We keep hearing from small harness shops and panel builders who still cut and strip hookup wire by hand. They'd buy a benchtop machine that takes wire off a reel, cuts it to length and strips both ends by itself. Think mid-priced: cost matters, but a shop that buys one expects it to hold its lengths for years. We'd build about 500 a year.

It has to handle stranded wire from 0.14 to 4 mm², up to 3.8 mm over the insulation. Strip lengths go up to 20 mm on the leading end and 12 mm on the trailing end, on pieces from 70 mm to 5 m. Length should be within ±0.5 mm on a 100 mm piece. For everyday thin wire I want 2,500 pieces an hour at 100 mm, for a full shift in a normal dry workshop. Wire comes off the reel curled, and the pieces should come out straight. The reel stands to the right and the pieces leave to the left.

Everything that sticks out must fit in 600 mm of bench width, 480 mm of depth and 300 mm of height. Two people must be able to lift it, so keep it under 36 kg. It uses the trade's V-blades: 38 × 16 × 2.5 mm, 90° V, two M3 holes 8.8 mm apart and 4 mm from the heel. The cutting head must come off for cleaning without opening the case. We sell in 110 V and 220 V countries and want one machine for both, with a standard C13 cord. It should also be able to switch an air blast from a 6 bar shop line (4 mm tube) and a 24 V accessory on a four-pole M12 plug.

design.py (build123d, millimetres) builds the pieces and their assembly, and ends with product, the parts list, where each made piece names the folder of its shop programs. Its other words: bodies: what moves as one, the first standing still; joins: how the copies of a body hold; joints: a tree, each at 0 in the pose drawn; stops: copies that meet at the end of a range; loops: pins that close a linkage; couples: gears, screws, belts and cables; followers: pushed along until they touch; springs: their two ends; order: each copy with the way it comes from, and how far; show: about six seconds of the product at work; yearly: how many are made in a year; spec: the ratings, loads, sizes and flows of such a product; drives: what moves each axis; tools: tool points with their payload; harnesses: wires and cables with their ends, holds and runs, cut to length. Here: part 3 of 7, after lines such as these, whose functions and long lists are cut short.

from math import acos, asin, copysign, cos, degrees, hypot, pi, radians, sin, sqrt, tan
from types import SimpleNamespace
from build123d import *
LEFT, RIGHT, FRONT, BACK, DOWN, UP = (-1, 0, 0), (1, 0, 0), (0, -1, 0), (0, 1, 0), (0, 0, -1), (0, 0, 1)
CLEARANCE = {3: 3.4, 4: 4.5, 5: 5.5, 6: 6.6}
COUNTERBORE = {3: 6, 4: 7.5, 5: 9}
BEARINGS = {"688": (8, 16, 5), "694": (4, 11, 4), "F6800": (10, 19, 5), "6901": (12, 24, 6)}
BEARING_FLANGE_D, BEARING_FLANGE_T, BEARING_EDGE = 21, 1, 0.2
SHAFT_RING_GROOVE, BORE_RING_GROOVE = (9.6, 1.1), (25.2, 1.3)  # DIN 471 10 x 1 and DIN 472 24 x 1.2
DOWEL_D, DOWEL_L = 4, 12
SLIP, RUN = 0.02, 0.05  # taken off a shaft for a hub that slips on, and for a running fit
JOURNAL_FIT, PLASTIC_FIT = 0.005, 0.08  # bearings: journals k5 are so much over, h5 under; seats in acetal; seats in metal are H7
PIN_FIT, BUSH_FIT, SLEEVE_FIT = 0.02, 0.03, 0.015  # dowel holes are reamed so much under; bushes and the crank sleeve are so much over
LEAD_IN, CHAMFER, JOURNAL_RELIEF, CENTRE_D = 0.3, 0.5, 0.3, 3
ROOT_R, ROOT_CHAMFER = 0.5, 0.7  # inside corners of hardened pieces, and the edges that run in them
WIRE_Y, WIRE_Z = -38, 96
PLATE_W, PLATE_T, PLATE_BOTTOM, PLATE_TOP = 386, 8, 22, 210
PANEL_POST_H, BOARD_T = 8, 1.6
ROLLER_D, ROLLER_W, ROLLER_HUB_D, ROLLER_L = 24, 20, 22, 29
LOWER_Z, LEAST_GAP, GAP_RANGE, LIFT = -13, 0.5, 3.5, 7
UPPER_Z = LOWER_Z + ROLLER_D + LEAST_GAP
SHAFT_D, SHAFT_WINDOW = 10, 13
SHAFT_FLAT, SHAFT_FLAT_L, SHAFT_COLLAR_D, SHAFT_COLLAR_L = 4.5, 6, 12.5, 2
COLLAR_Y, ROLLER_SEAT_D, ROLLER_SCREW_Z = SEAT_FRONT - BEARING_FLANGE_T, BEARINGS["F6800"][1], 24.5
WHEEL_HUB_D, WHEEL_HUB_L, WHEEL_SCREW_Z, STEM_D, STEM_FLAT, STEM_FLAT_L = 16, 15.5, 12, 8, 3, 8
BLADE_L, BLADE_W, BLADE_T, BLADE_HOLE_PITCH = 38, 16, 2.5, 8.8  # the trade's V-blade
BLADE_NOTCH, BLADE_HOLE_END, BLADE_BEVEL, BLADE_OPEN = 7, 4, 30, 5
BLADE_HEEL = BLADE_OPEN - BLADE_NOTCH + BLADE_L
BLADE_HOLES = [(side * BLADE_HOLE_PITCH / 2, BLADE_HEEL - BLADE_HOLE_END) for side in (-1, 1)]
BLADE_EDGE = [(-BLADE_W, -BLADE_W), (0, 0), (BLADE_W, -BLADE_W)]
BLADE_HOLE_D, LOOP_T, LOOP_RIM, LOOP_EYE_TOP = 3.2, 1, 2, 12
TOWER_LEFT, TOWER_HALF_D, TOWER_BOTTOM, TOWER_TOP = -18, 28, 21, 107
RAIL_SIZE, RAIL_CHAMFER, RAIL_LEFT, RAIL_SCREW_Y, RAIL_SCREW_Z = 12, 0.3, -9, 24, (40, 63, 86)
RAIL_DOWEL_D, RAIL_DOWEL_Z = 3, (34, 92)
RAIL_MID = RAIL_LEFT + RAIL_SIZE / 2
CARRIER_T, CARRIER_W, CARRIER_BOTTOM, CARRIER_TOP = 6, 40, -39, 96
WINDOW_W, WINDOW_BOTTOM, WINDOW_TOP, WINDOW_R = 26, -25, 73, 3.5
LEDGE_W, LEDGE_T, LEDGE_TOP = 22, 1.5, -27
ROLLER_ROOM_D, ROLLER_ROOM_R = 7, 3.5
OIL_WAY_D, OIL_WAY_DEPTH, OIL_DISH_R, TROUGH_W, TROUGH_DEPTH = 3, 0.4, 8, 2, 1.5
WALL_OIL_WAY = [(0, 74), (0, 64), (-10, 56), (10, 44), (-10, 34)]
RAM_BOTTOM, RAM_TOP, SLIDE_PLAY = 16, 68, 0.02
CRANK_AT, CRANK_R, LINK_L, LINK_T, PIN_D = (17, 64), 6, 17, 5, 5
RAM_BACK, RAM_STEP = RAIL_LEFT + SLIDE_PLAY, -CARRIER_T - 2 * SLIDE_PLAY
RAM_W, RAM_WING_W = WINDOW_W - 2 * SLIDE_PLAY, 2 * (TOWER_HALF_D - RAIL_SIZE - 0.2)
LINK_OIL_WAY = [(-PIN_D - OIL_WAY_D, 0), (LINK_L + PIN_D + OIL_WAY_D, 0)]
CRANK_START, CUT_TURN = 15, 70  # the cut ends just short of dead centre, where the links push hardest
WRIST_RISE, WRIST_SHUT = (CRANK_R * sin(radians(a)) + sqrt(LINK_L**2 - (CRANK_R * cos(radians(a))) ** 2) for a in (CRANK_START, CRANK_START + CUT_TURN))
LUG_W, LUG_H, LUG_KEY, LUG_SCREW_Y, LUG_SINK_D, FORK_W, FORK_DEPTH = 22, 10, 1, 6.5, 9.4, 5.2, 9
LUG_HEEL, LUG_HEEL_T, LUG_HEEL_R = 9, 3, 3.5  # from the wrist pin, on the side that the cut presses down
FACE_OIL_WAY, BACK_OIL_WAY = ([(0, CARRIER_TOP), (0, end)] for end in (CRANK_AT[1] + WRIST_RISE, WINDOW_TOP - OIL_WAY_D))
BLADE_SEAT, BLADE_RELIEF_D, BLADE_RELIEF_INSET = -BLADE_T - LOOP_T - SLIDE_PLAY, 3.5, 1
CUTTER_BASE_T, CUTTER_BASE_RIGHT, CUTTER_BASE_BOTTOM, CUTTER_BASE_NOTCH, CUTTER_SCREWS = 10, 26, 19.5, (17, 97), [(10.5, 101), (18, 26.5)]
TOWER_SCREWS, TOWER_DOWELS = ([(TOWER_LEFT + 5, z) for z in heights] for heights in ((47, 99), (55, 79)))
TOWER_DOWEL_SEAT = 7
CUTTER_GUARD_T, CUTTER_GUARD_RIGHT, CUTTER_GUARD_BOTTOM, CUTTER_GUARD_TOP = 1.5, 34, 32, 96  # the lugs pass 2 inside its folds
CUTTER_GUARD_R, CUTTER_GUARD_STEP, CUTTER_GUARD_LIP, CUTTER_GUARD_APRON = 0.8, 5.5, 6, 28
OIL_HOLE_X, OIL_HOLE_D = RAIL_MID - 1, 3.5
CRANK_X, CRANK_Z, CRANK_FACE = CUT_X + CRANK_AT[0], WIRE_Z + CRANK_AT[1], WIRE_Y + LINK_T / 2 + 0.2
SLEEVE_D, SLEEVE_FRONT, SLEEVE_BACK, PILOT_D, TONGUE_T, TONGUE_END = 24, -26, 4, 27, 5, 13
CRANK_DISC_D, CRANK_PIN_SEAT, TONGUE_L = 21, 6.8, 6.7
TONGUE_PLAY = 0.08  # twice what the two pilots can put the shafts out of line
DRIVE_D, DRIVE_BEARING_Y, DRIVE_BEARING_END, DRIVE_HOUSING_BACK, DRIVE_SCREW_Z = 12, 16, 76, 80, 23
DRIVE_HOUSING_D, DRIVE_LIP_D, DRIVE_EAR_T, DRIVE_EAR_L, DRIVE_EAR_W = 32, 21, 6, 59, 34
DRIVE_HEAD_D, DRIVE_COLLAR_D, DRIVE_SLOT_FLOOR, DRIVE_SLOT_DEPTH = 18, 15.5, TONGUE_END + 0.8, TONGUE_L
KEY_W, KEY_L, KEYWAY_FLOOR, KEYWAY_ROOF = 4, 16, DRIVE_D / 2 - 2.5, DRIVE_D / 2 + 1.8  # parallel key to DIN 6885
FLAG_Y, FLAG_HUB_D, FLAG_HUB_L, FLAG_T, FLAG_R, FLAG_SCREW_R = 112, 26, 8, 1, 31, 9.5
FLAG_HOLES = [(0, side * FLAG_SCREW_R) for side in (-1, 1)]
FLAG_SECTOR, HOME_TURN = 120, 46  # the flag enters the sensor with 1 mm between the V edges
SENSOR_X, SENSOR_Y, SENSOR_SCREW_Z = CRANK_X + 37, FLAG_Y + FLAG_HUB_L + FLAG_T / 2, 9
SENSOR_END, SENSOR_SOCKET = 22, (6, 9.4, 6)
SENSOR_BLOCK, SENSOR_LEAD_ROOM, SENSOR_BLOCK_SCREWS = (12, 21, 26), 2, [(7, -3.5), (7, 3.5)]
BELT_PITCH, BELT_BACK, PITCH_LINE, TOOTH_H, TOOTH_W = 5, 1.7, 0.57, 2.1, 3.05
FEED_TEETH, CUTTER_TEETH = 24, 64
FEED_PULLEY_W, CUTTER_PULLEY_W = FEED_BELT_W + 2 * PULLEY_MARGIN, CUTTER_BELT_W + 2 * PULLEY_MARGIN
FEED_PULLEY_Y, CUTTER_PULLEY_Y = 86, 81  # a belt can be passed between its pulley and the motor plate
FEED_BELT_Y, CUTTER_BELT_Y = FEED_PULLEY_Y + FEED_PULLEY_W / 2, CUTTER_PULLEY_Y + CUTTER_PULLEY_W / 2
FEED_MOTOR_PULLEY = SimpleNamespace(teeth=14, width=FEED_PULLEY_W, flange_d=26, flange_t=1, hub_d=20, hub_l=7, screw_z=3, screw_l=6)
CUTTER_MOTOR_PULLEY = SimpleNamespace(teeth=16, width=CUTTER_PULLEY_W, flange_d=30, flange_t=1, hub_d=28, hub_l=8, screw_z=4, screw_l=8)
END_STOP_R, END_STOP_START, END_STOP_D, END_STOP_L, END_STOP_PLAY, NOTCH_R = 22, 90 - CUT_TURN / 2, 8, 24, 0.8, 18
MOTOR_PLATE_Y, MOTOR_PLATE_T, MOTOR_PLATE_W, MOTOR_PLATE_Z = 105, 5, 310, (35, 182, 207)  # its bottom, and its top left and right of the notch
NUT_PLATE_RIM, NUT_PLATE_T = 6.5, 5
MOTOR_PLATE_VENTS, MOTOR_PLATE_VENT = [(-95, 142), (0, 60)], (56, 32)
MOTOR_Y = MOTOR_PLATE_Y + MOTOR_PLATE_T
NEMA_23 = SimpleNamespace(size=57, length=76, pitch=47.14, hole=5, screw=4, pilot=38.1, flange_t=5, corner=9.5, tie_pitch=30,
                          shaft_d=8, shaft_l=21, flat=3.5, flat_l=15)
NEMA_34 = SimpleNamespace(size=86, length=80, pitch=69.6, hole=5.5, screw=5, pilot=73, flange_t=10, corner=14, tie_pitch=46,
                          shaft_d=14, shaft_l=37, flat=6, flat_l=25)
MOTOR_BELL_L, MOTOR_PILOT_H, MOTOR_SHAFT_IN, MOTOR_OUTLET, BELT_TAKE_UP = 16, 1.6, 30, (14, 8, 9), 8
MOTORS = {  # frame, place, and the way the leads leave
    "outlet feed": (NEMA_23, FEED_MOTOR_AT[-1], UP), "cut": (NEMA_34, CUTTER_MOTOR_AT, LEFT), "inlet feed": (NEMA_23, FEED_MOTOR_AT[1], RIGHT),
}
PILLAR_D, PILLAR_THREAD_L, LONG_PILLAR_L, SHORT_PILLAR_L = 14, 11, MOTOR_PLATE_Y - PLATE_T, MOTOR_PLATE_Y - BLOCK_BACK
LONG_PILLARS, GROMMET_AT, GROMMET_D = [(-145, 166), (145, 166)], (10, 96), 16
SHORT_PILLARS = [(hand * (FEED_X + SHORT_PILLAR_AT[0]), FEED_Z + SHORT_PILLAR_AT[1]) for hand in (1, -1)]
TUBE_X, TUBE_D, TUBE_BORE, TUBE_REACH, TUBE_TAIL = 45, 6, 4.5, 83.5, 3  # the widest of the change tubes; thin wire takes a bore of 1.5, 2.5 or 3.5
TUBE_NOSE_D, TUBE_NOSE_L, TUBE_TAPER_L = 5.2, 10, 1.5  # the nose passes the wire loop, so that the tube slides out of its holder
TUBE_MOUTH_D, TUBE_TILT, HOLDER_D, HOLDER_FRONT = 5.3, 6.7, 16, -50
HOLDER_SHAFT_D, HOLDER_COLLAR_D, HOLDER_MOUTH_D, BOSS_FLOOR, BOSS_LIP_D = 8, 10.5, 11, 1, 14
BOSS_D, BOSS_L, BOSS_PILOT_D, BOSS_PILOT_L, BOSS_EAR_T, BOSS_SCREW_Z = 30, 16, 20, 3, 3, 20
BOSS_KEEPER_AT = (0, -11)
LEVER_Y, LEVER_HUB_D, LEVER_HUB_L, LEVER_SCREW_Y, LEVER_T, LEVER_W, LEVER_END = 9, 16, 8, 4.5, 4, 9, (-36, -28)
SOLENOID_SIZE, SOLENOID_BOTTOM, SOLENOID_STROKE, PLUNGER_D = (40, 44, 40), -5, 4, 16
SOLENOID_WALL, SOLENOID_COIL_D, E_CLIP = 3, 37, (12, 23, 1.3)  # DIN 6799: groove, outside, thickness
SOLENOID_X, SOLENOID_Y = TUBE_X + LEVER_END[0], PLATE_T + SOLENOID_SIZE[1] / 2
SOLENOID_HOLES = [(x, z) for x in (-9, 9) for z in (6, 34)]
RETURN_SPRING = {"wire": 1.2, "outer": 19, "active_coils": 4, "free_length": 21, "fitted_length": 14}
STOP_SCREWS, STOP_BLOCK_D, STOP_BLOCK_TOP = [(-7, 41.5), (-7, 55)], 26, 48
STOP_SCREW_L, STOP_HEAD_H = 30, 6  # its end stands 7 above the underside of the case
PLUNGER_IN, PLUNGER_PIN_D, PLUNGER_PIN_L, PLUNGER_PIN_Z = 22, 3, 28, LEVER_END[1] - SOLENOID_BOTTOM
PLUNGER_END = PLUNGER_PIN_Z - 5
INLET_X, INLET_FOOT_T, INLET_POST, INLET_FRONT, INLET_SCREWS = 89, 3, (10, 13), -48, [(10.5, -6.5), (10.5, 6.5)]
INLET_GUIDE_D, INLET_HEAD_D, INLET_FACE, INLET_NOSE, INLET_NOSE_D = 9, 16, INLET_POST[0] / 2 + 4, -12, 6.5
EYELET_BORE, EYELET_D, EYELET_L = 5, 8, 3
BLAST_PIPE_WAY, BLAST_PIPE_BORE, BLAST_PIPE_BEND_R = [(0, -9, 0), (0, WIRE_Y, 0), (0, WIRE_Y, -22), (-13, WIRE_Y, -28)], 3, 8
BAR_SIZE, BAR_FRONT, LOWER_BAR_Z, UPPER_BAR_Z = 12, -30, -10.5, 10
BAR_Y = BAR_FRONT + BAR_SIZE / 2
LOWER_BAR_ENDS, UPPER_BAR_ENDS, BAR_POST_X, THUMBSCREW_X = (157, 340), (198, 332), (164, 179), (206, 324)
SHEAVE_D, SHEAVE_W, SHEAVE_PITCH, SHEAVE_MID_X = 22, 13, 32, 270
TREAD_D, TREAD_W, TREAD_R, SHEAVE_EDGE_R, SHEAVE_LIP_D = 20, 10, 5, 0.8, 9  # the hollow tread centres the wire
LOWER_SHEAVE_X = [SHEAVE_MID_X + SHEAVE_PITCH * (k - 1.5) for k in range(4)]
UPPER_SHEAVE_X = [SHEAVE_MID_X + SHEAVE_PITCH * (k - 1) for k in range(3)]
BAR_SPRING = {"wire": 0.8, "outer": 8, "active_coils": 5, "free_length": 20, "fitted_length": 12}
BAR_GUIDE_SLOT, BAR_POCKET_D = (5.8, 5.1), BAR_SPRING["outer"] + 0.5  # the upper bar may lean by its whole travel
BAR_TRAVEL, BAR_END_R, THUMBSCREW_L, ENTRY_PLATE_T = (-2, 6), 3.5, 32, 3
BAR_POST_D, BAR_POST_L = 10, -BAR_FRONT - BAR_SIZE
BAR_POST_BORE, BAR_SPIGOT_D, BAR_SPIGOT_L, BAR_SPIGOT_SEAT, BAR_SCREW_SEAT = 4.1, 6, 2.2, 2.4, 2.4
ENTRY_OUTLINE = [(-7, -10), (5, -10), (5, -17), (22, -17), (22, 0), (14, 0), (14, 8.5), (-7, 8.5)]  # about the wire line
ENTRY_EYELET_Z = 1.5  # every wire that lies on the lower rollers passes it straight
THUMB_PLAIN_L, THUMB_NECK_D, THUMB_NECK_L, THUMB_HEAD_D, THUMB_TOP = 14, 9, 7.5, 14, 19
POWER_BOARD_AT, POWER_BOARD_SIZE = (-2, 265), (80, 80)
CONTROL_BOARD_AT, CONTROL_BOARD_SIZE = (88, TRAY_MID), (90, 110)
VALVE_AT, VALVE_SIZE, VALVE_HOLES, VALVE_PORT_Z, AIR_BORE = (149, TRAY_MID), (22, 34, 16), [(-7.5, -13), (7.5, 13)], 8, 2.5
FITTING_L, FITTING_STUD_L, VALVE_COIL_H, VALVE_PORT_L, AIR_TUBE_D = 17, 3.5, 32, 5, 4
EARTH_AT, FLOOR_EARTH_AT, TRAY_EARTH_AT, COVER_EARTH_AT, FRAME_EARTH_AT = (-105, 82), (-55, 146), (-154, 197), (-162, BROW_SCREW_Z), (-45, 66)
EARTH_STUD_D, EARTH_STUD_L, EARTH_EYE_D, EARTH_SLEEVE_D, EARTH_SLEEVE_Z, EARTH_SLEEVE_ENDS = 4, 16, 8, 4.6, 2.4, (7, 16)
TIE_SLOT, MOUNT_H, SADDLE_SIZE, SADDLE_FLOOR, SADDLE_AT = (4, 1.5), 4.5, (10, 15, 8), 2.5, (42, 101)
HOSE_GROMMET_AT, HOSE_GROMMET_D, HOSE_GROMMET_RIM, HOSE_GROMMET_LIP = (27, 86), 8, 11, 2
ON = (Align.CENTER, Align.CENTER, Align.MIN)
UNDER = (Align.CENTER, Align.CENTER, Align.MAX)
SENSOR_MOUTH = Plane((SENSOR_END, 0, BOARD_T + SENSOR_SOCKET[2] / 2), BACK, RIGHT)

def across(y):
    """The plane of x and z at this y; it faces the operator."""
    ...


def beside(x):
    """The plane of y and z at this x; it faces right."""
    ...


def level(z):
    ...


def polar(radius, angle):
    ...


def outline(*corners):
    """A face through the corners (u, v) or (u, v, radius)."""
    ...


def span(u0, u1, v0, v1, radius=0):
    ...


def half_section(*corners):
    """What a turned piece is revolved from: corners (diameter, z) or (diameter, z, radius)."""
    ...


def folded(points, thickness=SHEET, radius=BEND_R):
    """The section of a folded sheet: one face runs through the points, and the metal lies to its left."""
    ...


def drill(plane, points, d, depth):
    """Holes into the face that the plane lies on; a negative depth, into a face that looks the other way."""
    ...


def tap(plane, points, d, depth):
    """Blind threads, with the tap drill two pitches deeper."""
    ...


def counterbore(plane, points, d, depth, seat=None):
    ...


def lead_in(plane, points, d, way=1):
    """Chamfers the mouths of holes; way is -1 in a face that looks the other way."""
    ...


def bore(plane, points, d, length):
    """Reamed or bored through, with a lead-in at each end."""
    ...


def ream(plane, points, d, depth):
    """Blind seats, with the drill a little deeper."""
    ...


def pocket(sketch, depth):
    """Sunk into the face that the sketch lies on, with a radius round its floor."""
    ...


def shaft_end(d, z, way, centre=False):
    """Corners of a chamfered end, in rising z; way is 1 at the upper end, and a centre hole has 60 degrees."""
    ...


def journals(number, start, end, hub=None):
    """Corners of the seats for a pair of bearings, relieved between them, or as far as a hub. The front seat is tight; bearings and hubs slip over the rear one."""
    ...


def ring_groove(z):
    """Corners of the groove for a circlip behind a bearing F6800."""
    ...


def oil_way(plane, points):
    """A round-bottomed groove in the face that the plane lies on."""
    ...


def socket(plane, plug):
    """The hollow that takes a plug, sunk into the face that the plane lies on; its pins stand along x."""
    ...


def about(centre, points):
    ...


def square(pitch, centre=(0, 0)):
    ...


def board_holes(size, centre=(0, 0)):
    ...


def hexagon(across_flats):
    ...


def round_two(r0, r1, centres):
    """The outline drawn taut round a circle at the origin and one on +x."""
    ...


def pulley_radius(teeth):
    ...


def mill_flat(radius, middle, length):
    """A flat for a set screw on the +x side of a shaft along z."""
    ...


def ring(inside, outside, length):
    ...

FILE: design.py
def make_cutter_wall():
    """Left wall of the knife rack, on which the rails stand and the upper slide runs."""
    with BuildPart() as part:
        extrude(beside(TOWER_LEFT) * span(-TOWER_HALF_D, TOWER_HALF_D, TOWER_BOTTOM, TOWER_TOP), RAIL_LEFT - TOWER_LEFT)
        # room for the upper outlet roller to lift
        room = span(-ROLLER_W / 2 - 2, 2 * TOWER_HALF_D, 0, UPPER_Z + LIFT + ROLLER_D / 2, ROLLER_ROOM_R)
        extrude(beside(TOWER_LEFT) * room, ROLLER_ROOM_D, mode=Mode.SUBTRACT)
        counterbore(beside(TOWER_LEFT), [(side * RAIL_SCREW_Y, z) for side in (-1, 1) for z in RAIL_SCREW_Z], 3, TOWER_LEFT - RAIL_LEFT)
        bore(beside(RAIL_LEFT), [(side * RAIL_SCREW_Y, z) for side in (-1, 1) for z in RAIL_DOWEL_Z], RAIL_DOWEL_D - PIN_FIT, RAIL_LEFT - TOWER_LEFT)
        tap(across(TOWER_HALF_D), TOWER_SCREWS, 4, -8)
        ream(across(TOWER_HALF_D), TOWER_DOWELS, DOWEL_D - PIN_FIT, -TOWER_DOWEL_SEAT)
        oil_way(beside(RAIL_LEFT), WALL_OIL_WAY)
    return part.part


def make_cutter_rail():
    """Drawn as the rear one, about the middle of its groove."""
    inner = TOWER_HALF_D - RAIL_SIZE
    with BuildPart() as part:
        with BuildSketch(level(TOWER_BOTTOM)):
            add(span(-RAIL_SIZE / 2, RAIL_SIZE / 2, inner, TOWER_HALF_D))
            add(span(-CARRIER_T / 2 - SLIDE_PLAY, CARRIER_T / 2 + SLIDE_PLAY, 0, CARRIER_W / 2, ROOT_R), mode=Mode.SUBTRACT)
        extrude(amount=TOWER_TOP - TOWER_BOTTOM)
        chamfer(part.edges().filter_by(Axis.Z).group_by(Axis.Y)[-1], RAIL_CHAMFER)
        drill(beside(RAIL_SIZE / 2), [(RAIL_SCREW_Y, z) for z in RAIL_SCREW_Z], 3, RAIL_SIZE)
        bore(beside(RAIL_SIZE / 2), [(RAIL_SCREW_Y, z) for z in RAIL_DOWEL_Z], RAIL_DOWEL_D, RAIL_SIZE)
        tap(level(TOWER_TOP), [(0, RAIL_SCREW_Y)], 4, 8)
    return part.part


def blade_seat(way):
    """What holds a blade by its heel and both edges, with reliefs for its corners; way is 1 above the wire."""
    with BuildSketch(mode=Mode.PRIVATE) as seat:
        add(span(-(BLADE_W + SLIP) / 2, (BLADE_W + SLIP) / 2, 0, way * BLADE_HEEL))
        with Locations(*[(side * (BLADE_W / 2 - BLADE_RELIEF_INSET), way * (BLADE_HEEL - BLADE_RELIEF_INSET)) for side in (-1, 1)]):
            Circle(BLADE_RELIEF_D / 2)
    return seat.sketch


def seat_lug(way, back_x):
    """The cross groove of a slide lug, and its two countersunk holes from the back; way is 1 above the crank."""
    z = CRANK_AT[1] + way * WRIST_RISE
    extrude(across(0) * span(-LUG_KEY, 1, z - way * LUG_H / 2, z + way * LUG_HEEL), CARRIER_W, both=True, mode=Mode.SUBTRACT)
    with Locations(*[Plane((back_x, side * LUG_SCREW_Y, z), z_dir=LEFT) for side in (-1, 1)]):
        CounterSinkHole(CLEARANCE[4] / 2, LUG_SINK_D / 2, counter_sink_angle=90)


def make_lower_slide():
    """The long frame that draws the lower blade up."""
    half = CARRIER_W / 2 - SLIDE_PLAY
    with BuildPart() as part:
        with BuildSketch(beside(0)):
            add(span(-half, half, CARRIER_BOTTOM, CARRIER_TOP, 1))
            add(span(-WINDOW_W / 2, WINDOW_W / 2, WINDOW_BOTTOM, WINDOW_TOP, WINDOW_R), mode=Mode.SUBTRACT)
            # a dish under the oil filler; its trough feeds both rails, and grooves lead down to the links and the upper slide
            with Locations((0, CARRIER_TOP + OIL_DISH_R - TROUGH_DEPTH)):
                Circle(OIL_DISH_R, mode=Mode.SUBTRACT)
        extrude(amount=-CARRIER_T)
        chamfer(part.faces().sort_by(Axis.X)[0].inner_wires()[0].edges(), ROOT_CHAMFER)
        with BuildSketch(level(CARRIER_BOTTOM)) as section:
            add(span(-CARRIER_T, 0, -half, half))
            chamfer(section.vertices(), ROOT_CHAMFER)
        extrude(amount=CARRIER_TOP - CARRIER_BOTTOM, mode=Mode.INTERSECT)
        with Locations((-CARRIER_T / 2, 0, CARRIER_TOP)):
            Box(TROUGH_W, CARRIER_W, TROUGH_DEPTH, align=UNDER, mode=Mode.SUBTRACT)
        oil_way(beside(0), FACE_OIL_WAY)
        oil_way(Plane((-CARRIER_T, 0, 0), FRONT, LEFT), BACK_OIL_WAY)
        with BuildSketch(beside(0)):
            add(span(-LEDGE_W / 2, LEDGE_W / 2, CARRIER_BOTTOM, LEDGE_TOP))
            add(blade_seat(-1), mode=Mode.SUBTRACT)
        extrude(amount=LEDGE_T)
        drill(beside(0), [(y, -z) for y, z in BLADE_HOLES], 3, CARRIER_T)
        seat_lug(1, -CARRIER_T)
    return part.part


def make_upper_slide():
    """Runs in the lower slide's window; its wings lie between that and the wall"""
    with BuildPart() as part:
        with BuildSketch(level(RAM_BOTTOM)):
            add(outline((0, 0), (0, RAM_W / 2), (RAM_STEP, RAM_W / 2, ROOT_R), (RAM_STEP, RAM_WING_W / 2), (RAM_BACK, RAM_WING_W / 2), (RAM_BACK, 0)))
            mirror(about=Plane.XZ)
        extrude(amount=RAM_TOP - RAM_BOTTOM)
        pocket(beside(0) * blade_seat(1), -BLADE_SEAT)
        drill(beside(0), BLADE_HOLES, 3, -RAIL_LEFT)
        seat_lug(-1, RAM_BACK)
    return part.part


def make_slide_lug():
    """Fork for a link, about its wrist pin; the heel keeps its foot shut under the cut"""
    foot, half = -CRANK_AT[0] - LUG_KEY, (LUG_H - SLIP) / 2
    with BuildPart() as part:
        heel = [(foot + LUG_HEEL_T, half, LUG_HEEL_R), (foot + LUG_HEEL_T, LUG_HEEL), (foot, LUG_HEEL)]
        extrude(across(0) * outline((foot, -half), (half, -half, 4.5), (half, half, 4.5), *heel), LUG_W / 2, both=True)
        extrude(span(-FORK_DEPTH, LUG_H, -FORK_W / 2, FORK_W / 2), LUG_H, both=True, mode=Mode.SUBTRACT)
        bore(across(-LUG_W / 2), [(0, 0)], PIN_D - PIN_FIT, LUG_W)
        tap(beside(foot), [(side * LUG_SCREW_Y, 0) for side in (-1, 1)], 4, -9.5)
    return part.part

def make_link():
    """Oil runs down a groove in each face to both pins"""
    with BuildPart() as part:
        with BuildSketch():
            SlotCenterPoint((LINK_L / 2, 0), (LINK_L, 0), 2 * PIN_D)
        extrude(amount=LINK_T / 2)
        oil_way(level(LINK_T / 2), LINK_OIL_WAY)
        mirror(about=Plane.XY)
        drill(level(LINK_T / 2), [(0, 0), (LINK_L, 0)], PIN_D + RUN, LINK_T)
    return part.part


def make_blade():
    """V of 90 degrees with its apex at the origin, bevelled away from the shear plane z = 0."""
    setback = BLADE_T / tan(radians(BLADE_BEVEL)) * sqrt(2)
    with BuildPart() as part:
        extrude(span(-BLADE_W / 2, BLADE_W / 2, -BLADE_NOTCH, BLADE_L - BLADE_NOTCH), BLADE_T)
        extrude(outline(*BLADE_EDGE), hypot(BLADE_T, setback), dir=Vector(0, setback, BLADE_T).normalized(), mode=Mode.SUBTRACT)
        drill(level(BLADE_T), [(x, y - BLADE_OPEN) for x, y in BLADE_HOLES], BLADE_HOLE_D, BLADE_T)
    return part.part


def make_wire_loop():
    """Rides with the upper blade; its V lifts the wire 1 off the lower edge as the blades open."""
    apex, inner, shank, shoulder = 1 - BLADE_OPEN, BLADE_W / 2 + 0.5, BLADE_W / 2 - ROOT_R, RAM_BOTTOM - 0.5
    outer, tip, top = inner + LOOP_RIM, apex - 1.5 * LOOP_RIM, BLADE_HEEL - ROOT_R
    with BuildPart() as part:
        with BuildSketch(beside(0)):
            add(outline((0, tip), (outer, tip + outer, 2), (outer, shoulder, 1), (shank, shoulder), (shank, top, 1), (0, top)))
            add(outline((0, apex), (inner, apex + inner), (inner, LOOP_EYE_TOP, 1), (0, LOOP_EYE_TOP)), mode=Mode.SUBTRACT)
            mirror(about=Plane.YZ)
        extrude(amount=-LOOP_T)
        drill(beside(0), BLADE_HOLES, BLADE_HOLE_D, LOOP_T)
    return part.part


def make_cutter_guard():
    """Lid of the knife rack with its oil hole, and the box over the crank."""
    t, r, right, upstand = CUTTER_GUARD_T, CUTTER_GUARD_R, CUTTER_GUARD_RIGHT, CUTTER_GUARD_STEP
    lid = [(upstand, TOWER_TOP + t), (TOWER_LEFT, TOWER_TOP + t)]
    box = [(CUTTER_GUARD_LIP, CUTTER_GUARD_BOTTOM), (right, CUTTER_GUARD_BOTTOM), (right, CUTTER_GUARD_TOP), (upstand, CUTTER_GUARD_TOP)]
    with BuildPart() as part:
        extrude(across(TOWER_HALF_D - 0.2) * folded(box + lid, t, r), 2 * TOWER_HALF_D - 0.2)
        extrude(across(-TOWER_HALF_D) * span(0, right, 0, CUTTER_GUARD_TOP + 2), -t - r, mode=Mode.SUBTRACT)
        extrude(level(TOWER_TOP) * span(TOWER_LEFT, upstand - 3, 0, TOWER_HALF_D + CUTTER_BASE_T - 1), t)
        front = folded([(upstand, -TOWER_HALF_D), (right, -TOWER_HALF_D), (right, -20)], t, r)
        extrude(level(CUTTER_GUARD_BOTTOM + 3) * front, CUTTER_GUARD_TOP - CUTTER_GUARD_BOTTOM - 6)
        extrude(across(-TOWER_HALF_D) * span(RAIL_LEFT + RAIL_SIZE + 0.3, right - 3, CUTTER_GUARD_APRON, CUTTER_GUARD_TOP), -t)
        drill(level(TOWER_TOP + t), [(RAIL_MID, side * RAIL_SCREW_Y) for side in (-1, 1)], CLEARANCE[4], t)
        drill(level(TOWER_TOP + t), [(OIL_HOLE_X, 0)], OIL_HOLE_D, t)
    return part.part


def make_crank_sleeve():
    """Holds the crank's bearings F6800; its collar is the cutter's pilot in the front plate"""
    front, back, seat, nose = SLEEVE_FRONT + BEARING_FLANGE_T, SLEEVE_BACK - BEARING_FLANGE_T, SLEEVE_D + SLEEVE_FIT, SLEEVE_D - JOURNAL_RELIEF
    with BuildPart() as part:
        revolve(half_section(*shaft_end(nose, front, -1), (nose, -CUTTER_BASE_T - 1), (seat, -CUTTER_BASE_T), (seat, 0), (PILOT_D - SLIP, 0),
                             *shaft_end(PILOT_D - SLIP, back, 1)))
        bore(level(back), [(0, 0)], ROLLER_SEAT_D, back - front)
    return part.part


def make_crankshaft():
    """Disc for two opposed pins at the front, coupling tongue at the rear"""
    web = SLEEVE_FRONT - 1
    with BuildPart() as part:
        disc = [*shaft_end(CRANK_DISC_D, CRANK_FACE, -1), (CRANK_DISC_D, web), (SHAFT_COLLAR_D, web), (SHAFT_COLLAR_D, SLEEVE_FRONT)]
        seats = journals("F6800", SLEEVE_FRONT, SLEEVE_BACK)
        revolve(half_section(*disc, *seats, *ring_groove(SLEEVE_BACK), *shaft_end(SHAFT_D - RUN, TONGUE_END, 1)))
        ream(level(CRANK_FACE), [(-CRANK_R, 0), (CRANK_R, 0)], PIN_D - PIN_FIT, -CRANK_PIN_SEAT)
        with Locations(*[(0, side * (TONGUE_T - TONGUE_PLAY / 2), TONGUE_END) for side in (-1, 1)]):
            Box(SHAFT_D + 2, TONGUE_T, TONGUE_L, align=UNDER, mode=Mode.SUBTRACT)
    return part.part


def make_drive_housing():
    """One bore H7 for both bearings 6901 of the cutter's drive shaft, between a lip and a circlip"""
    outside, (groove_d, groove_w) = BEARINGS["6901"][1], BORE_RING_GROOVE
    with BuildPart() as part:
        revolve(half_section(*shaft_end(PILOT_D - SLIP, SLEEVE_BACK + 0.5, -1), (PILOT_D - SLIP, PLATE_T), (DRIVE_HOUSING_D, PLATE_T),
                             *shaft_end(DRIVE_HOUSING_D, DRIVE_HOUSING_BACK, 1)))
        with BuildSketch(level(PLATE_T)):
            Circle(DRIVE_EAR_L / 2)
            Rectangle(2 * DRIVE_EAR_L, DRIVE_EAR_W, mode=Mode.INTERSECT)
        extrude(amount=DRIVE_EAR_T)
        Hole(DRIVE_LIP_D / 2)
        drill(level(DRIVE_HOUSING_BACK), [(0, 0)], outside, DRIVE_HOUSING_BACK - DRIVE_BEARING_Y)
        lead_in(level(DRIVE_HOUSING_BACK), [(0, 0)], outside)
        drill(level(DRIVE_BEARING_END), [(0, 0)], groove_d, -groove_w)
        drill(level(PLATE_T), [(side * DRIVE_SCREW_Z, 0) for side in (-1, 1)], CLEARANCE[5], -DRIVE_EAR_T)
    return part.part


def make_drive_shaft():
    """The slot in its head takes the crankshaft's tongue"""
    neck, slip = DRIVE_BEARING_Y - 0.8, DRIVE_D - SLIP
    with BuildPart() as part:
        head = [*shaft_end(DRIVE_HEAD_D, DRIVE_SLOT_FLOOR - DRIVE_SLOT_DEPTH, -1), (DRIVE_HEAD_D, neck),
                (DRIVE_COLLAR_D, neck), (DRIVE_COLLAR_D, DRIVE_BEARING_Y)]
        revolve(half_section(*head, *journals("6901", DRIVE_BEARING_Y, DRIVE_BEARING_END), (slip, DRIVE_BEARING_END),
                             *shaft_end(slip, FLAG_Y + FLAG_HUB_L + 2, 1, centre=True)))
        with Locations((0, 0, DRIVE_SLOT_FLOOR)):
            Box(2 * DRIVE_HEAD_D, TONGUE_T, DRIVE_SLOT_DEPTH, align=UNDER, mode=Mode.SUBTRACT)
        with BuildSketch(beside(KEYWAY_FLOOR)):
            with Locations((0, CUTTER_BELT_Y)):
                SlotOverall(KEY_L, KEY_W, rotation=90)
        extrude(amount=KEY_W, mode=Mode.SUBTRACT)
    return part.part


def outer_spacer(number, inside, start, end):
    """Between the outer rings of a pair of bearings."""
    _, outside, width = BEARINGS[number]
    return ring(inside, outside - 2 * RUN, end - start - 2 * width)


def make_housing_spacer():
    return outer_spacer("6901", DRIVE_LIP_D, DRIVE_BEARING_Y, DRIVE_BEARING_END)


def make_drive_spacer():
    return ring(DRIVE_D + 0.1, DRIVE_COLLAR_D, CUTTER_PULLEY_Y - DRIVE_BEARING_END)


def make_flag_hub():
    with BuildPart() as part:
        Cylinder(FLAG_HUB_D / 2, FLAG_HUB_L, align=ON)
        chamfer(part.edges().filter_by(GeomType.CIRCLE), LEAD_IN)
        bore(level(FLAG_HUB_L), [(0, 0)], DRIVE_D, FLAG_HUB_L)
        drill(level(FLAG_HUB_L), FLAG_HOLES, 3, FLAG_HUB_L)
        drill(beside(0), [(0, FLAG_HUB_L / 2)], 4, FLAG_HUB_D)
    return part.part


def make_home_flag():
    with BuildPart() as part:
        with BuildSketch():
            Circle(FLAG_R)
            add(outline((0, 0), *[polar(3 * FLAG_R, k * FLAG_SECTOR / 2) for k in (-1, 0, 1)]), mode=Mode.INTERSECT)
            Circle(14)
        extrude(amount=FLAG_T)
        Hole(DRIVE_D / 2 + 0.15)
        drill(level(FLAG_T), FLAG_HOLES, CLEARANCE[3], FLAG_T)
    return part.part


def make_sensor_block():
    width, length, height = SENSOR_BLOCK
    with BuildPart() as part:
        extrude(span(0, width, 0, length), height / 2, both=True)
        extrude(span(0, SENSOR_LEAD_ROOM, 0, length), 5, both=True, mode=Mode.SUBTRACT)  # room for the sensor's leads
        drill(across(0), SENSOR_BLOCK_SCREWS, CLEARANCE[3], length)
        drill(beside(width), [(SENSOR_Y - MOTOR_Y, side * SENSOR_SCREW_Z) for side in (-1, 1)], 3, width)
    return part.part


def make_home_sensor():
    """Slotted optical switch on its board"""
    with BuildPart() as part:
        extrude(span(-13, SENSOR_END, -9, 9), BOARD_T)
        extrude(span(-3, 3, -6.5, 6.5), 12.6)
        extrude(level(4.6) * span(-3, 3, -2.5, 2.5), 8, mode=Mode.SUBTRACT)
        with Locations(SENSOR_MOUTH.origin):
            Box(*SENSOR_SOCKET, align=(Align.MAX, Align.CENTER, Align.CENTER))  # JST PH, side entry
        socket(SENSOR_MOUTH, "JST PH 3")
        drill(level(BOARD_T), [(side * SENSOR_SCREW_Z, 0) for side in (-1, 1)], 3.2, BOARD_T)
    return part.part


# ---------------------------------------------------------------- motors and belts

END_STOP_AT = polar(END_STOP_R, CRANK_START - END_STOP_START)


def make_motor_plate():
    """The motors slide in slots to tension the belts."""
    apex = (CRANK_X, CRANK_Z - (END_STOP_D / 2 + END_STOP_PLAY) / sin(radians(CUT_TURN / 2)))
    half, (bottom, low, high) = MOTOR_PLATE_W / 2, MOTOR_PLATE_Z
    with BuildPart() as part:
        with BuildSketch(across(0)):
            add(outline((-half, bottom, 8), (half, bottom, 8), (half, high, 8), (CRANK_X, high), (CRANK_X, low), (-half, low, 8)))
            for motor, centre, _ in MOTORS.values():  # NEMA 23 and NEMA 34 mounts
                with Locations(centre):
                    SlotCenterToCenter(BELT_TAKE_UP, motor.pilot + 0.3, mode=Mode.SUBTRACT)
                with Locations(*square(motor.pitch, centre)):
                    SlotCenterToCenter(BELT_TAKE_UP, CLEARANCE[motor.screw], mode=Mode.SUBTRACT)
            with Locations(*MOTOR_PLATE_VENTS):
                RectangleRounded(*MOTOR_PLATE_VENT, 8, mode=Mode.SUBTRACT)
            # the cutter's belt goes on through this notch; the pin of its pulley meets the flanks just past each end of the stroke
            add(outline(apex, *about(apex, [polar(4 * END_STOP_R, END_STOP_START + turn) for turn in (0, CUT_TURN)])), mode=Mode.SUBTRACT)
            with Locations((CRANK_X, CRANK_Z)):
                Circle(NOTCH_R, mode=Mode.SUBTRACT)
        extrude(amount=-MOTOR_PLATE_T)
        drill(across(0), LONG_PILLARS + SHORT_PILLARS, CLEARANCE[5], MOTOR_PLATE_T)
        drill(across(0), [GROMMET_AT], GROMMET_D, MOTOR_PLATE_T)
        drill(across(0), [HOSE_GROMMET_AT], HOSE_GROMMET_D, MOTOR_PLATE_T)
        drill(across(0), [*about((SENSOR_X, CRANK_Z), SENSOR_BLOCK_SCREWS), SADDLE_AT], 3, MOTOR_PLATE_T)
        drill(across(0), [FRAME_EARTH_AT], EARTH_STUD_D, MOTOR_PLATE_T)
    return part.part


def nut_plate(motor, pulley):
    """Slides with its motor, so that a key alone tensions the belt."""
    side = round(motor.pitch + 2 * NUT_PLATE_RIM)
    with BuildPart() as part:
        with BuildSketch():
            RectangleRounded(side, side, 6)
        extrude(amount=NUT_PLATE_T)
        Hole(pulley.flange_d / 2 + 1)
        drill(level(NUT_PLATE_T), square(motor.pitch), motor.screw, NUT_PLATE_T)
    return part.part


def make_nut_plate():
    return nut_plate(NEMA_23, FEED_MOTOR_PULLEY)


def make_cutter_nut_plate():
    return nut_plate(NEMA_34, CUTTER_MOTOR_PULLEY)


def pillar(length):
    with BuildPart() as part:
        Cylinder(PILLAR_D / 2, length, align=ON)
        chamfer(part.edges().filter_by(GeomType.CIRCLE), CHAMFER)
        tap(level(0), [(0, 0)], 5, -PILLAR_THREAD_L)
        tap(level(length), [(0, 0)], 5, PILLAR_THREAD_L)
    return part.part


def make_long_pillar():
    return pillar(LONG_PILLAR_L)


def make_short_pillar():
    return pillar(SHORT_PILLAR_L)


def make_motor_case(motor):
    """Its stator is tied between two end bells; z = 0 is its face, and the leads leave on +y."""
    with BuildPart() as part:
        with BuildSketch(level(0), level(MOTOR_BELL_L - motor.length)):
            RectangleRounded(motor.size, motor.size, 4)
        extrude(amount=-MOTOR_BELL_L)
        with BuildSketch():
            RectangleRounded(motor.size - 1, motor.size - 1, 4)
        extrude(amount=-motor.length)
        with BuildSketch(level(-motor.flange_t)):
            with Locations(*square(motor.size)):
                RectangleRounded(2 * motor.corner, 2 * motor.corner, 4)
        extrude(amount=-motor.length, mode=Mode.SUBTRACT)
        Cylinder(motor.pilot / 2, MOTOR_PILOT_H, align=ON)
        with Locations((0, motor.size / 2, MOTOR_BELL_L / 2 - motor.length)):
            Box(*MOTOR_OUTLET)
        drill(level(0), square(motor.pitch), motor.hole, motor.flange_t)
        drill(level(MOTOR_PILOT_H), [(0, 0)], motor.shaft_d + RUN, MOTOR_PILOT_H + MOTOR_SHAFT_IN)
        drill(level(-motor.length), [(0, 0)], 2 * motor.shaft_d, -1.5)
        drill(level(-motor.length), square(motor.tie_pitch), COUNTERBORE[3], -1)
    return part.part


def make_motor_shaft(motor):
    with BuildPart() as part:
        with Locations((0, 0, motor.shaft_l)):
            Cylinder(motor.shaft_d / 2, motor.shaft_l + MOTOR_SHAFT_IN, align=UNDER)
        mill_flat(motor.flat, motor.shaft_l, 2 * motor.flat_l)
    return part.part


def pulley_outline(teeth):
    """HTD 5M, with a groove on +x."""
    with BuildSketch(mode=Mode.PRIVATE) as sketch:
        Circle(pulley_radius(teeth))
        with PolarLocations(pulley_radius(teeth), teeth):
            SlotOverall(2 * TOOTH_H, TOOTH_W, mode=Mode.SUBTRACT)
    return sketch.sketch


def make_motor_pulley(motor, pulley):
    """Flanged, with two set screws in its hub."""
    with BuildPart() as part:
        extrude(pulley_outline(pulley.teeth), pulley.width)
        with Locations((0, 0, 0), (0, 0, pulley.width - pulley.flange_t)):
            Cylinder(pulley.flange_d / 2, pulley.flange_t, align=ON)
        with Locations((0, 0, pulley.width)):
            Cylinder(pulley.hub_d / 2, pulley.hub_l, align=ON)
        Hole(motor.shaft_d / 2)
        for plane in (beside(0), across(0)):
            drill(plane, [(0, pulley.width + pulley.screw_z)], motor.screw, -pulley.hub_d)
    return part.part


def make_feed_pulley():
    with BuildPart() as part:
        extrude(pulley_outline(FEED_TEETH), FEED_PULLEY_W)
        Hole(SHAFT_D / 2)
        drill(beside(0), [(0, FEED_PULLEY_W / 2)], 4, -pulley_radius(FEED_TEETH))
    return part.part


def make_cutter_pulley():
    with BuildPart() as part:
        extrude(pulley_outline(CUTTER_TEETH), CUTTER_PULLEY_W)
        Hole(DRIVE_D / 2)
        extrude(span(0, KEYWAY_ROOF, -KEY_W / 2, KEY_W / 2), CUTTER_PULLEY_W, mode=Mode.SUBTRACT)
        drill(beside(0), [(0, CUTTER_PULLEY_W / 2)], 4, -pulley_radius(CUTTER_TEETH))
        bore(level(CUTTER_PULLEY_W), [END_STOP_AT], END_STOP_D - BUSH_FIT, CUTTER_PULLEY_W)
    return part.part


def make_belt(pulley, teeth, centres, width):
    """From the motor's pulley at the origin. The teeth that lie in the pulleys' grooves are left off"""
    small, large = pulley_radius(pulley.teeth), pulley_radius(teeth)
    slant = asin((large - small) / centres)
    first, last = sqrt(2 * small * TOOTH_H), centres * cos(slant) - sqrt(2 * large * TOOTH_H)
    free_run = Rot(0, 0, degrees(slant)) * Pos((first + last) / 2, small - TOOTH_H + TOOTH_W / 2)
    with BuildPart() as part:
        with BuildSketch():
            add(round_two(small + BELT_BACK, large + BELT_BACK, centres))
            add(round_two(small, large, centres), mode=Mode.SUBTRACT)
            with Locations(free_run), GridLocations(BELT_PITCH, 0, int((last - first) / BELT_PITCH), 1):
                Circle(TOOTH_W / 2)
            mirror(about=Plane.XZ)
        extrude(amount=width / 2, both=True)
    return part.part


def make_grommet():
    with BuildPart() as part:
        revolve(half_section((13, -2), (GROMMET_D + 3, -2, 1), (GROMMET_D + 3, 0), (GROMMET_D, 0), (GROMMET_D, MOTOR_PLATE_T),
                             (GROMMET_D + 1, MOTOR_PLATE_T), (GROMMET_D - 1, MOTOR_PLATE_T + 3), (13, MOTOR_PLATE_T + 3)))
    return part.part


def make_hose_grommet():
    """Grips the air tube, and aims it under the cutter's belt."""
    front, back = -HOSE_GROMMET_LIP, MOTOR_PLATE_T + HOSE_GROMMET_LIP
    with BuildPart() as part:
        revolve(half_section((AIR_TUBE_D, front), (HOSE_GROMMET_D - 1, front), (HOSE_GROMMET_D + 1, 0), (HOSE_GROMMET_D, 0), (HOSE_GROMMET_D, MOTOR_PLATE_T),
                             (HOSE_GROMMET_RIM, MOTOR_PLATE_T), (HOSE_GROMMET_RIM, back, 1), (AIR_TUBE_D, back)))
    return part.part


# ---------------------------------------------------------------- wire guides


def make_guide_tube():
    """Along z from its pivot; its funnel ends so near to that pivot that it clears the thickest wire when the tube lifts."""
    d, neck = TUBE_D - RUN, TUBE_NOSE_L - TUBE_REACH
    with BuildPart() as part:
        revolve(half_section((TUBE_BORE, -TUBE_REACH), (TUBE_NOSE_D, -TUBE_REACH), (TUBE_NOSE_D, neck), (d, neck + TUBE_TAPER_L), (d, TUBE_TAIL),
                             (TUBE_MOUTH_D, TUBE_TAIL), (TUBE_BORE, 0)))
    return part.part


def make_tube_holder():
    end, shoulder, slip = LEVER_Y + LEVER_HUB_L, -BOSS_L - 2.5, HOLDER_SHAFT_D - SLIP
    with BuildPart() as part:
        head = [*shaft_end(HOLDER_D, HOLDER_FRONT, -1), (HOLDER_D, shoulder), (HOLDER_COLLAR_D, shoulder), (HOLDER_COLLAR_D, -BOSS_L)]
        revolve(half_section(*head, *journals("688", -BOSS_L, BOSS_FLOOR), (slip, BOSS_FLOOR), *shaft_end(slip, end, 1, centre=True)))
        drill(across(-HOLDER_D), [(0, WIRE_Y)], TUBE_D, 2 * HOLDER_D)
        with Locations(Plane((0, HOLDER_D / 2, WIRE_Y), z_dir=BACK)):
            Cone(0, HOLDER_MOUTH_D / 2, HOLDER_MOUTH_D / 2, align=UNDER, mode=Mode.SUBTRACT)  # leads the wire in
        drill(level(WIRE_Y), [(0, 0)], 5, WIRE_Y - HOLDER_FRONT)
        mill_flat(STEM_FLAT, end - 3, STEM_FLAT_L)
    return part.part


def make_tube_boss():
    """Flanged housing with one bore H7 for the holder's bearings 688, between a lip and the washer of a screw."""
    outside, tip = BEARINGS["688"][1], BOSS_SCREW_Z + 12.5
    with BuildPart() as part:
        with BuildSketch(across(0)) as flange:
            Circle(BOSS_D / 2)
            add(outline((BOSS_D / 2 - 1, 0), (0, tip, 5), (1 - BOSS_D / 2, 0), (0, -tip, 5)))
            fillet(flange.vertices().filter_by(lambda v: 1 < abs(v.Y) < BOSS_D / 2), 6.5)
        extrude(amount=BOSS_EAR_T)
        with BuildSketch(across(0)):
            Circle(BOSS_D / 2)
        extrude(amount=BOSS_L)
        with BuildSketch(across(0)):
            Circle((BOSS_PILOT_D - RUN) / 2)  # pilot
        extrude(amount=-BOSS_PILOT_L)
        chamfer(part.edges().sort_by(Axis.Y)[-1], LEAD_IN)
        drill(across(-BOSS_L), [(0, 0)], BOSS_LIP_D, BOSS_L + BOSS_PILOT_L)
        drill(across(-BOSS_L), [(0, 0)], outside, BOSS_L + BOSS_FLOOR)
        lead_in(across(-BOSS_L), [(0, 0)], outside)
        drill(across(-BOSS_EAR_T), [(0, side * BOSS_SCREW_Z) for side in (-1, 1)], CLEARANCE[4], BOSS_EAR_T)
        tap(across(-BOSS_L), [BOSS_KEEPER_AT], 3, 7)
    return part.part


def make_boss_spacer():
    return outer_spacer("688", BOSS_LIP_D - 0.5, -BOSS_L, BOSS_FLOOR)


def make_tube_spacer():
    return ring(HOLDER_SHAFT_D + 0.1, HOLDER_COLLAR_D, LEVER_Y - BOSS_FLOOR)


def make_tube_lever():
    """The plunger's pin runs in its slot"""
    (x, z), half = LEVER_END, LEVER_W / 2
    with BuildPart() as part:
        with BuildSketch(across(0)) as arm:
            Circle(LEVER_HUB_D / 2)
            add(outline((-5, 2), (2, -5), (x + 11, z - half, half), (x - 5, z - half, 3), (x - 5, z + half, 3), (x + 7, z + half, half)))
            fillet(arm.vertices().filter_by(lambda v: v.X < half).sort_by_distance((0, 0, 0))[:2], half)
            with Locations((x + 2, z)):
                SlotCenterToCenter(5.5, PLUNGER_PIN_D + 0.1, mode=Mode.SUBTRACT)
        extrude(amount=-LEVER_T)
        with BuildSketch(across(LEVER_T)):
            Circle(LEVER_HUB_D / 2)
        extrude(amount=LEVER_T - LEVER_HUB_L)
        bore(across(0), [(0, 0)], HOLDER_SHAFT_D, LEVER_HUB_L)
        drill(level(0), [(0, LEVER_SCREW_Y)], 4, -LEVER_HUB_D)
    return part.part


def make_solenoid():
    """Open frame with its coil"""
    (width, depth, height), wall = SOLENOID_SIZE, SOLENOID_WALL
    with BuildPart() as part:
        Box(width, depth, height, align=ON)
        extrude(level(wall) * span(-width, width, wall - depth / 2, depth / 2 - wall), height - 2 * wall, mode=Mode.SUBTRACT)
        Cylinder(SOLENOID_COIL_D / 2, height, align=ON)
        drill(level(0), [(0, 0)], PLUNGER_D + 0.1, -PLUNGER_IN - SOLENOID_STROKE)
        drill(across(-depth / 2), SOLENOID_HOLES, 3, wall)
    return part.part


def make_plunger():
    """Its coned pole is drawn flat"""
    seat, (groove_d, _, groove_w) = -RETURN_SPRING["fitted_length"], E_CLIP
    with BuildPart() as part:
        revolve(half_section((0, PLUNGER_END), (PLUNGER_D, PLUNGER_END), (PLUNGER_D, seat - groove_w), (groove_d, seat - groove_w), (groove_d, seat + RUN),
                             (PLUNGER_D, seat + RUN), (PLUNGER_D, PLUNGER_IN), (0, PLUNGER_IN)))
        drill(across(-PLUNGER_D), [(0, PLUNGER_PIN_Z)], PLUNGER_PIN_D, 2 * PLUNGER_D)
    return part.part


def make_stop_block():
    """Its screw aims the tube at the blades; about that screw's mouth"""
    holes = [(x - SOLENOID_X, z - STOP_BLOCK_TOP) for x, z in STOP_SCREWS]
    (x, low), (_, high) = holes
    face = across(PLATE_T - SOLENOID_Y)
    with BuildPart() as part:
        extrude(face * outline((x - 4, low - 3.5), (6, low - 3.5), (6, 0), (x + 4, 0, 5.5), (x + 4, high + 4), (x - 4, high + 4)), -STOP_BLOCK_D)
        drill(face, holes, CLEARANCE[3], STOP_BLOCK_D)
        drill(level(0), [(0, 0)], 4, 12)
    return part.part


def make_stop_screw():
    """M4 with a buffer on its head and a socket in its end, which a key reaches from under the front edge; z = 0 is the buffer's top"""
    with BuildPart() as part:
        Cylinder(3.4, STOP_HEAD_H / 2, align=UNDER)
        extrude(level(-STOP_HEAD_H) * hexagon(7), STOP_HEAD_H / 2)
        Cylinder(2, STOP_HEAD_H + STOP_SCREW_L, align=UNDER)
        extrude(level(-STOP_HEAD_H - STOP_SCREW_L) * hexagon(2), 2, mode=Mode.SUBTRACT)
    return part.part


def make_inlet_holder():
    with BuildPart() as part:
        extrude(across(0) * span(-6, 15, -12, 12, 1.5), INLET_FOOT_T)
        with BuildSketch(across(0)):
            RectangleRounded(*INLET_POST, 3)
        extrude(amount=-INLET_FRONT)
        drill(beside(INLET_POST[0]), [(WIRE_Y, 0)], INLET_GUIDE_D, 2 * INLET_POST[0])
        drill(across(INLET_FRONT), [(0, 0)], 4, WIRE_Y - INLET_FRONT)
        drill(across(-INLET_FOOT_T), INLET_SCREWS, CLEARANCE[4], INLET_FOOT_T)
    return part.part


def make_inlet_guide():
    d, neck = INLET_GUIDE_D - RUN, INLET_POST[0] / 2
    with BuildPart() as part:
        revolve(half_section((0, INLET_NOSE), (INLET_NOSE_D, INLET_NOSE), (d, INLET_NOSE + 4), (d, neck), (INLET_HEAD_D, neck),
                             *shaft_end(INLET_HEAD_D, INLET_FACE, 1)))
        Hole(EYELET_BORE / 2)
        drill(level(INLET_FACE), [(0, 0)], EYELET_D, EYELET_L)
    return part.part


def make_eyelet():
    with BuildPart() as part:
        revolve(half_section((EYELET_BORE, -EYELET_L, 0.8), (EYELET_D - 0.1, -EYELET_L), (EYELET_D - 0.1, 0), (11.5, 0), (11.5, 2, 1.2), (EYELET_BORE, 2, 1.5)))
    return part.part

def make_air_nozzle():
    """Union with a knurled cap nut for the blow-off pipe; M5 stud."""
    with BuildPart() as part:
        extrude(hexagon(8), 4)
        revolve(half_section((0, -FITTING_STUD_L), (5, -FITTING_STUD_L), (5, 0), (7, 0), (7, 7.5), (9, 7.5), (9, 13.2), (7.4, 14), (0, 14)))
        Hole(AIR_BORE / 2)
        drill(level(14), [(0, 0)], AIR_TUBE_D, 5)
    return part.part


def make_blast_pipe():
    """Aims the air blast at the blades; drawn about the nozzle's seat on the front plate"""
    with BuildPart() as part:
        with BuildLine() as path:
            FilletPolyline(*BLAST_PIPE_WAY, radius=BLAST_PIPE_BEND_R)
        with BuildSketch(Plane(path.line @ 0, z_dir=path.line % 0)):
            Circle((AIR_TUBE_D - SLIP) / 2)
            Circle(BLAST_PIPE_BORE / 2, mode=Mode.SUBTRACT)
        sweep()
    return part.part


# ---------------------------------------------------------------- straightener

SHEAVE_BACK = WIRE_Y + SHEAVE_W / 2


def make_lower_bar():
    (left, right), half = LOWER_BAR_ENDS, BAR_SIZE / 2
    face, posts = across(-half), [(x - left, 0) for x in BAR_POST_X]
    with BuildPart() as part:
        extrude(face * outline((0, -half, BAR_END_R), (right - left, -half), (right - left, half), (0, half, BAR_END_R)), -BAR_SIZE)
        counterbore(face, posts, 4, BAR_SIZE, BAR_SCREW_SEAT)
        drill(across(half), posts, BAR_SPIGOT_D, -BAR_SPIGOT_SEAT)
        drill(face, [(x - left, 0) for x in LOWER_SHEAVE_X], 4, BAR_SIZE)
        drill(level(half), [(x - left, 0) for x in THUMBSCREW_X], 5, BAR_SIZE)
        tap(beside(right - left), [(0, 0)], 4, 8.5)
    return part.part


def make_upper_bar():
    (left, right), half = UPPER_BAR_ENDS, BAR_SIZE / 2
    screws = [(x - left, 0) for x in THUMBSCREW_X]
    with BuildPart() as part:
        extrude(across(0) * span(0, right - left, -half, half, BAR_END_R), half, both=True)
        drill(across(-half), [(x - left, 0) for x in UPPER_SHEAVE_X], 4, BAR_SIZE)
        with BuildSketch(level(half)):
            with Locations(*screws):
                SlotOverall(*BAR_GUIDE_SLOT)
        extrude(amount=-BAR_SIZE, mode=Mode.SUBTRACT)
        pocket = BAR_SPRING["fitted_length"] - (UPPER_BAR_Z - LOWER_BAR_Z - BAR_SIZE)
        drill(level(-half), screws, BAR_POCKET_D, -pocket)  # spring seats
    return part.part


def make_bar_post():
    """A spigot at each end keeps the bar from slipping when it is leant on"""
    with BuildPart() as part:
        with Locations((0, 0, BAR_POST_L / 2)):
            Cylinder((BAR_SPIGOT_D - RUN) / 2, BAR_POST_L + 2 * BAR_SPIGOT_L)
            chamfer(part.edges().filter_by(GeomType.CIRCLE), LEAD_IN)
            Cylinder(BAR_POST_D / 2, BAR_POST_L)
        Hole(BAR_POST_BORE / 2)
    return part.part


def make_straightener_roller():
    _, outside, width = BEARINGS["694"]
    half = SHEAVE_W / 2
    with BuildPart() as part:
        revolve(half_section((SHEAVE_LIP_D, -half), (SHEAVE_D, -half, SHEAVE_EDGE_R), (SHEAVE_D, -TREAD_W / 2), (TREAD_D, 0, TREAD_R),
                             (SHEAVE_D, TREAD_W / 2), (SHEAVE_D, half, SHEAVE_EDGE_R), (SHEAVE_LIP_D, half)))
        for side in (-1, 1):
            drill(level(side * half), [(0, 0)], outside - PLASTIC_FIT, side * width)  # for a bearing 694
    return part.part


def make_roller_sleeve():
    return ring(4.3, 6, SHEAVE_W - 2 * BEARINGS["694"][2])  # between the inner rings


def make_roller_shim():
    return ring(4.3, 6, BAR_FRONT - SHEAVE_BACK)


def make_thumbscrew():
    """Knurled head; the plain part of its M5 shank guides the upper bar."""
    with BuildPart() as part:
        head = [(THUMB_HEAD_D - 2 * CHAMFER, THUMB_NECK_L), (THUMB_HEAD_D, THUMB_NECK_L + CHAMFER), *shaft_end(THUMB_HEAD_D, THUMB_TOP, 1)]
        revolve(half_section(*shank(5, THUMBSCREW_L), (5, 0), (THUMB_NECK_D, 0), (THUMB_NECK_D, THUMB_NECK_L), *head))
    return part.part


def make_entry_plate():
    with BuildPart() as part:
        extrude(beside(0) * outline(*[(y, z, 1) for y, z in ENTRY_OUTLINE]), ENTRY_PLATE_T)
        drill(beside(0), [(0, ENTRY_EYELET_Z)], EYELET_D, -ENTRY_PLATE_T)
        drill(beside(0), [(BAR_Y - WIRE_Y, LOWER_BAR_Z)], CLEARANCE[4], -ENTRY_PLATE_T)
    return part.part


# ---------------------------------------------------------------- electrics and air

TRAY_POSTS = board_holes(POWER_BOARD_SIZE, POWER_BOARD_AT) + board_holes(CONTROL_BOARD_SIZE, CONTROL_BOARD_AT)
VALVE_SCREWS = about(VALVE_AT, VALVE_HOLES)
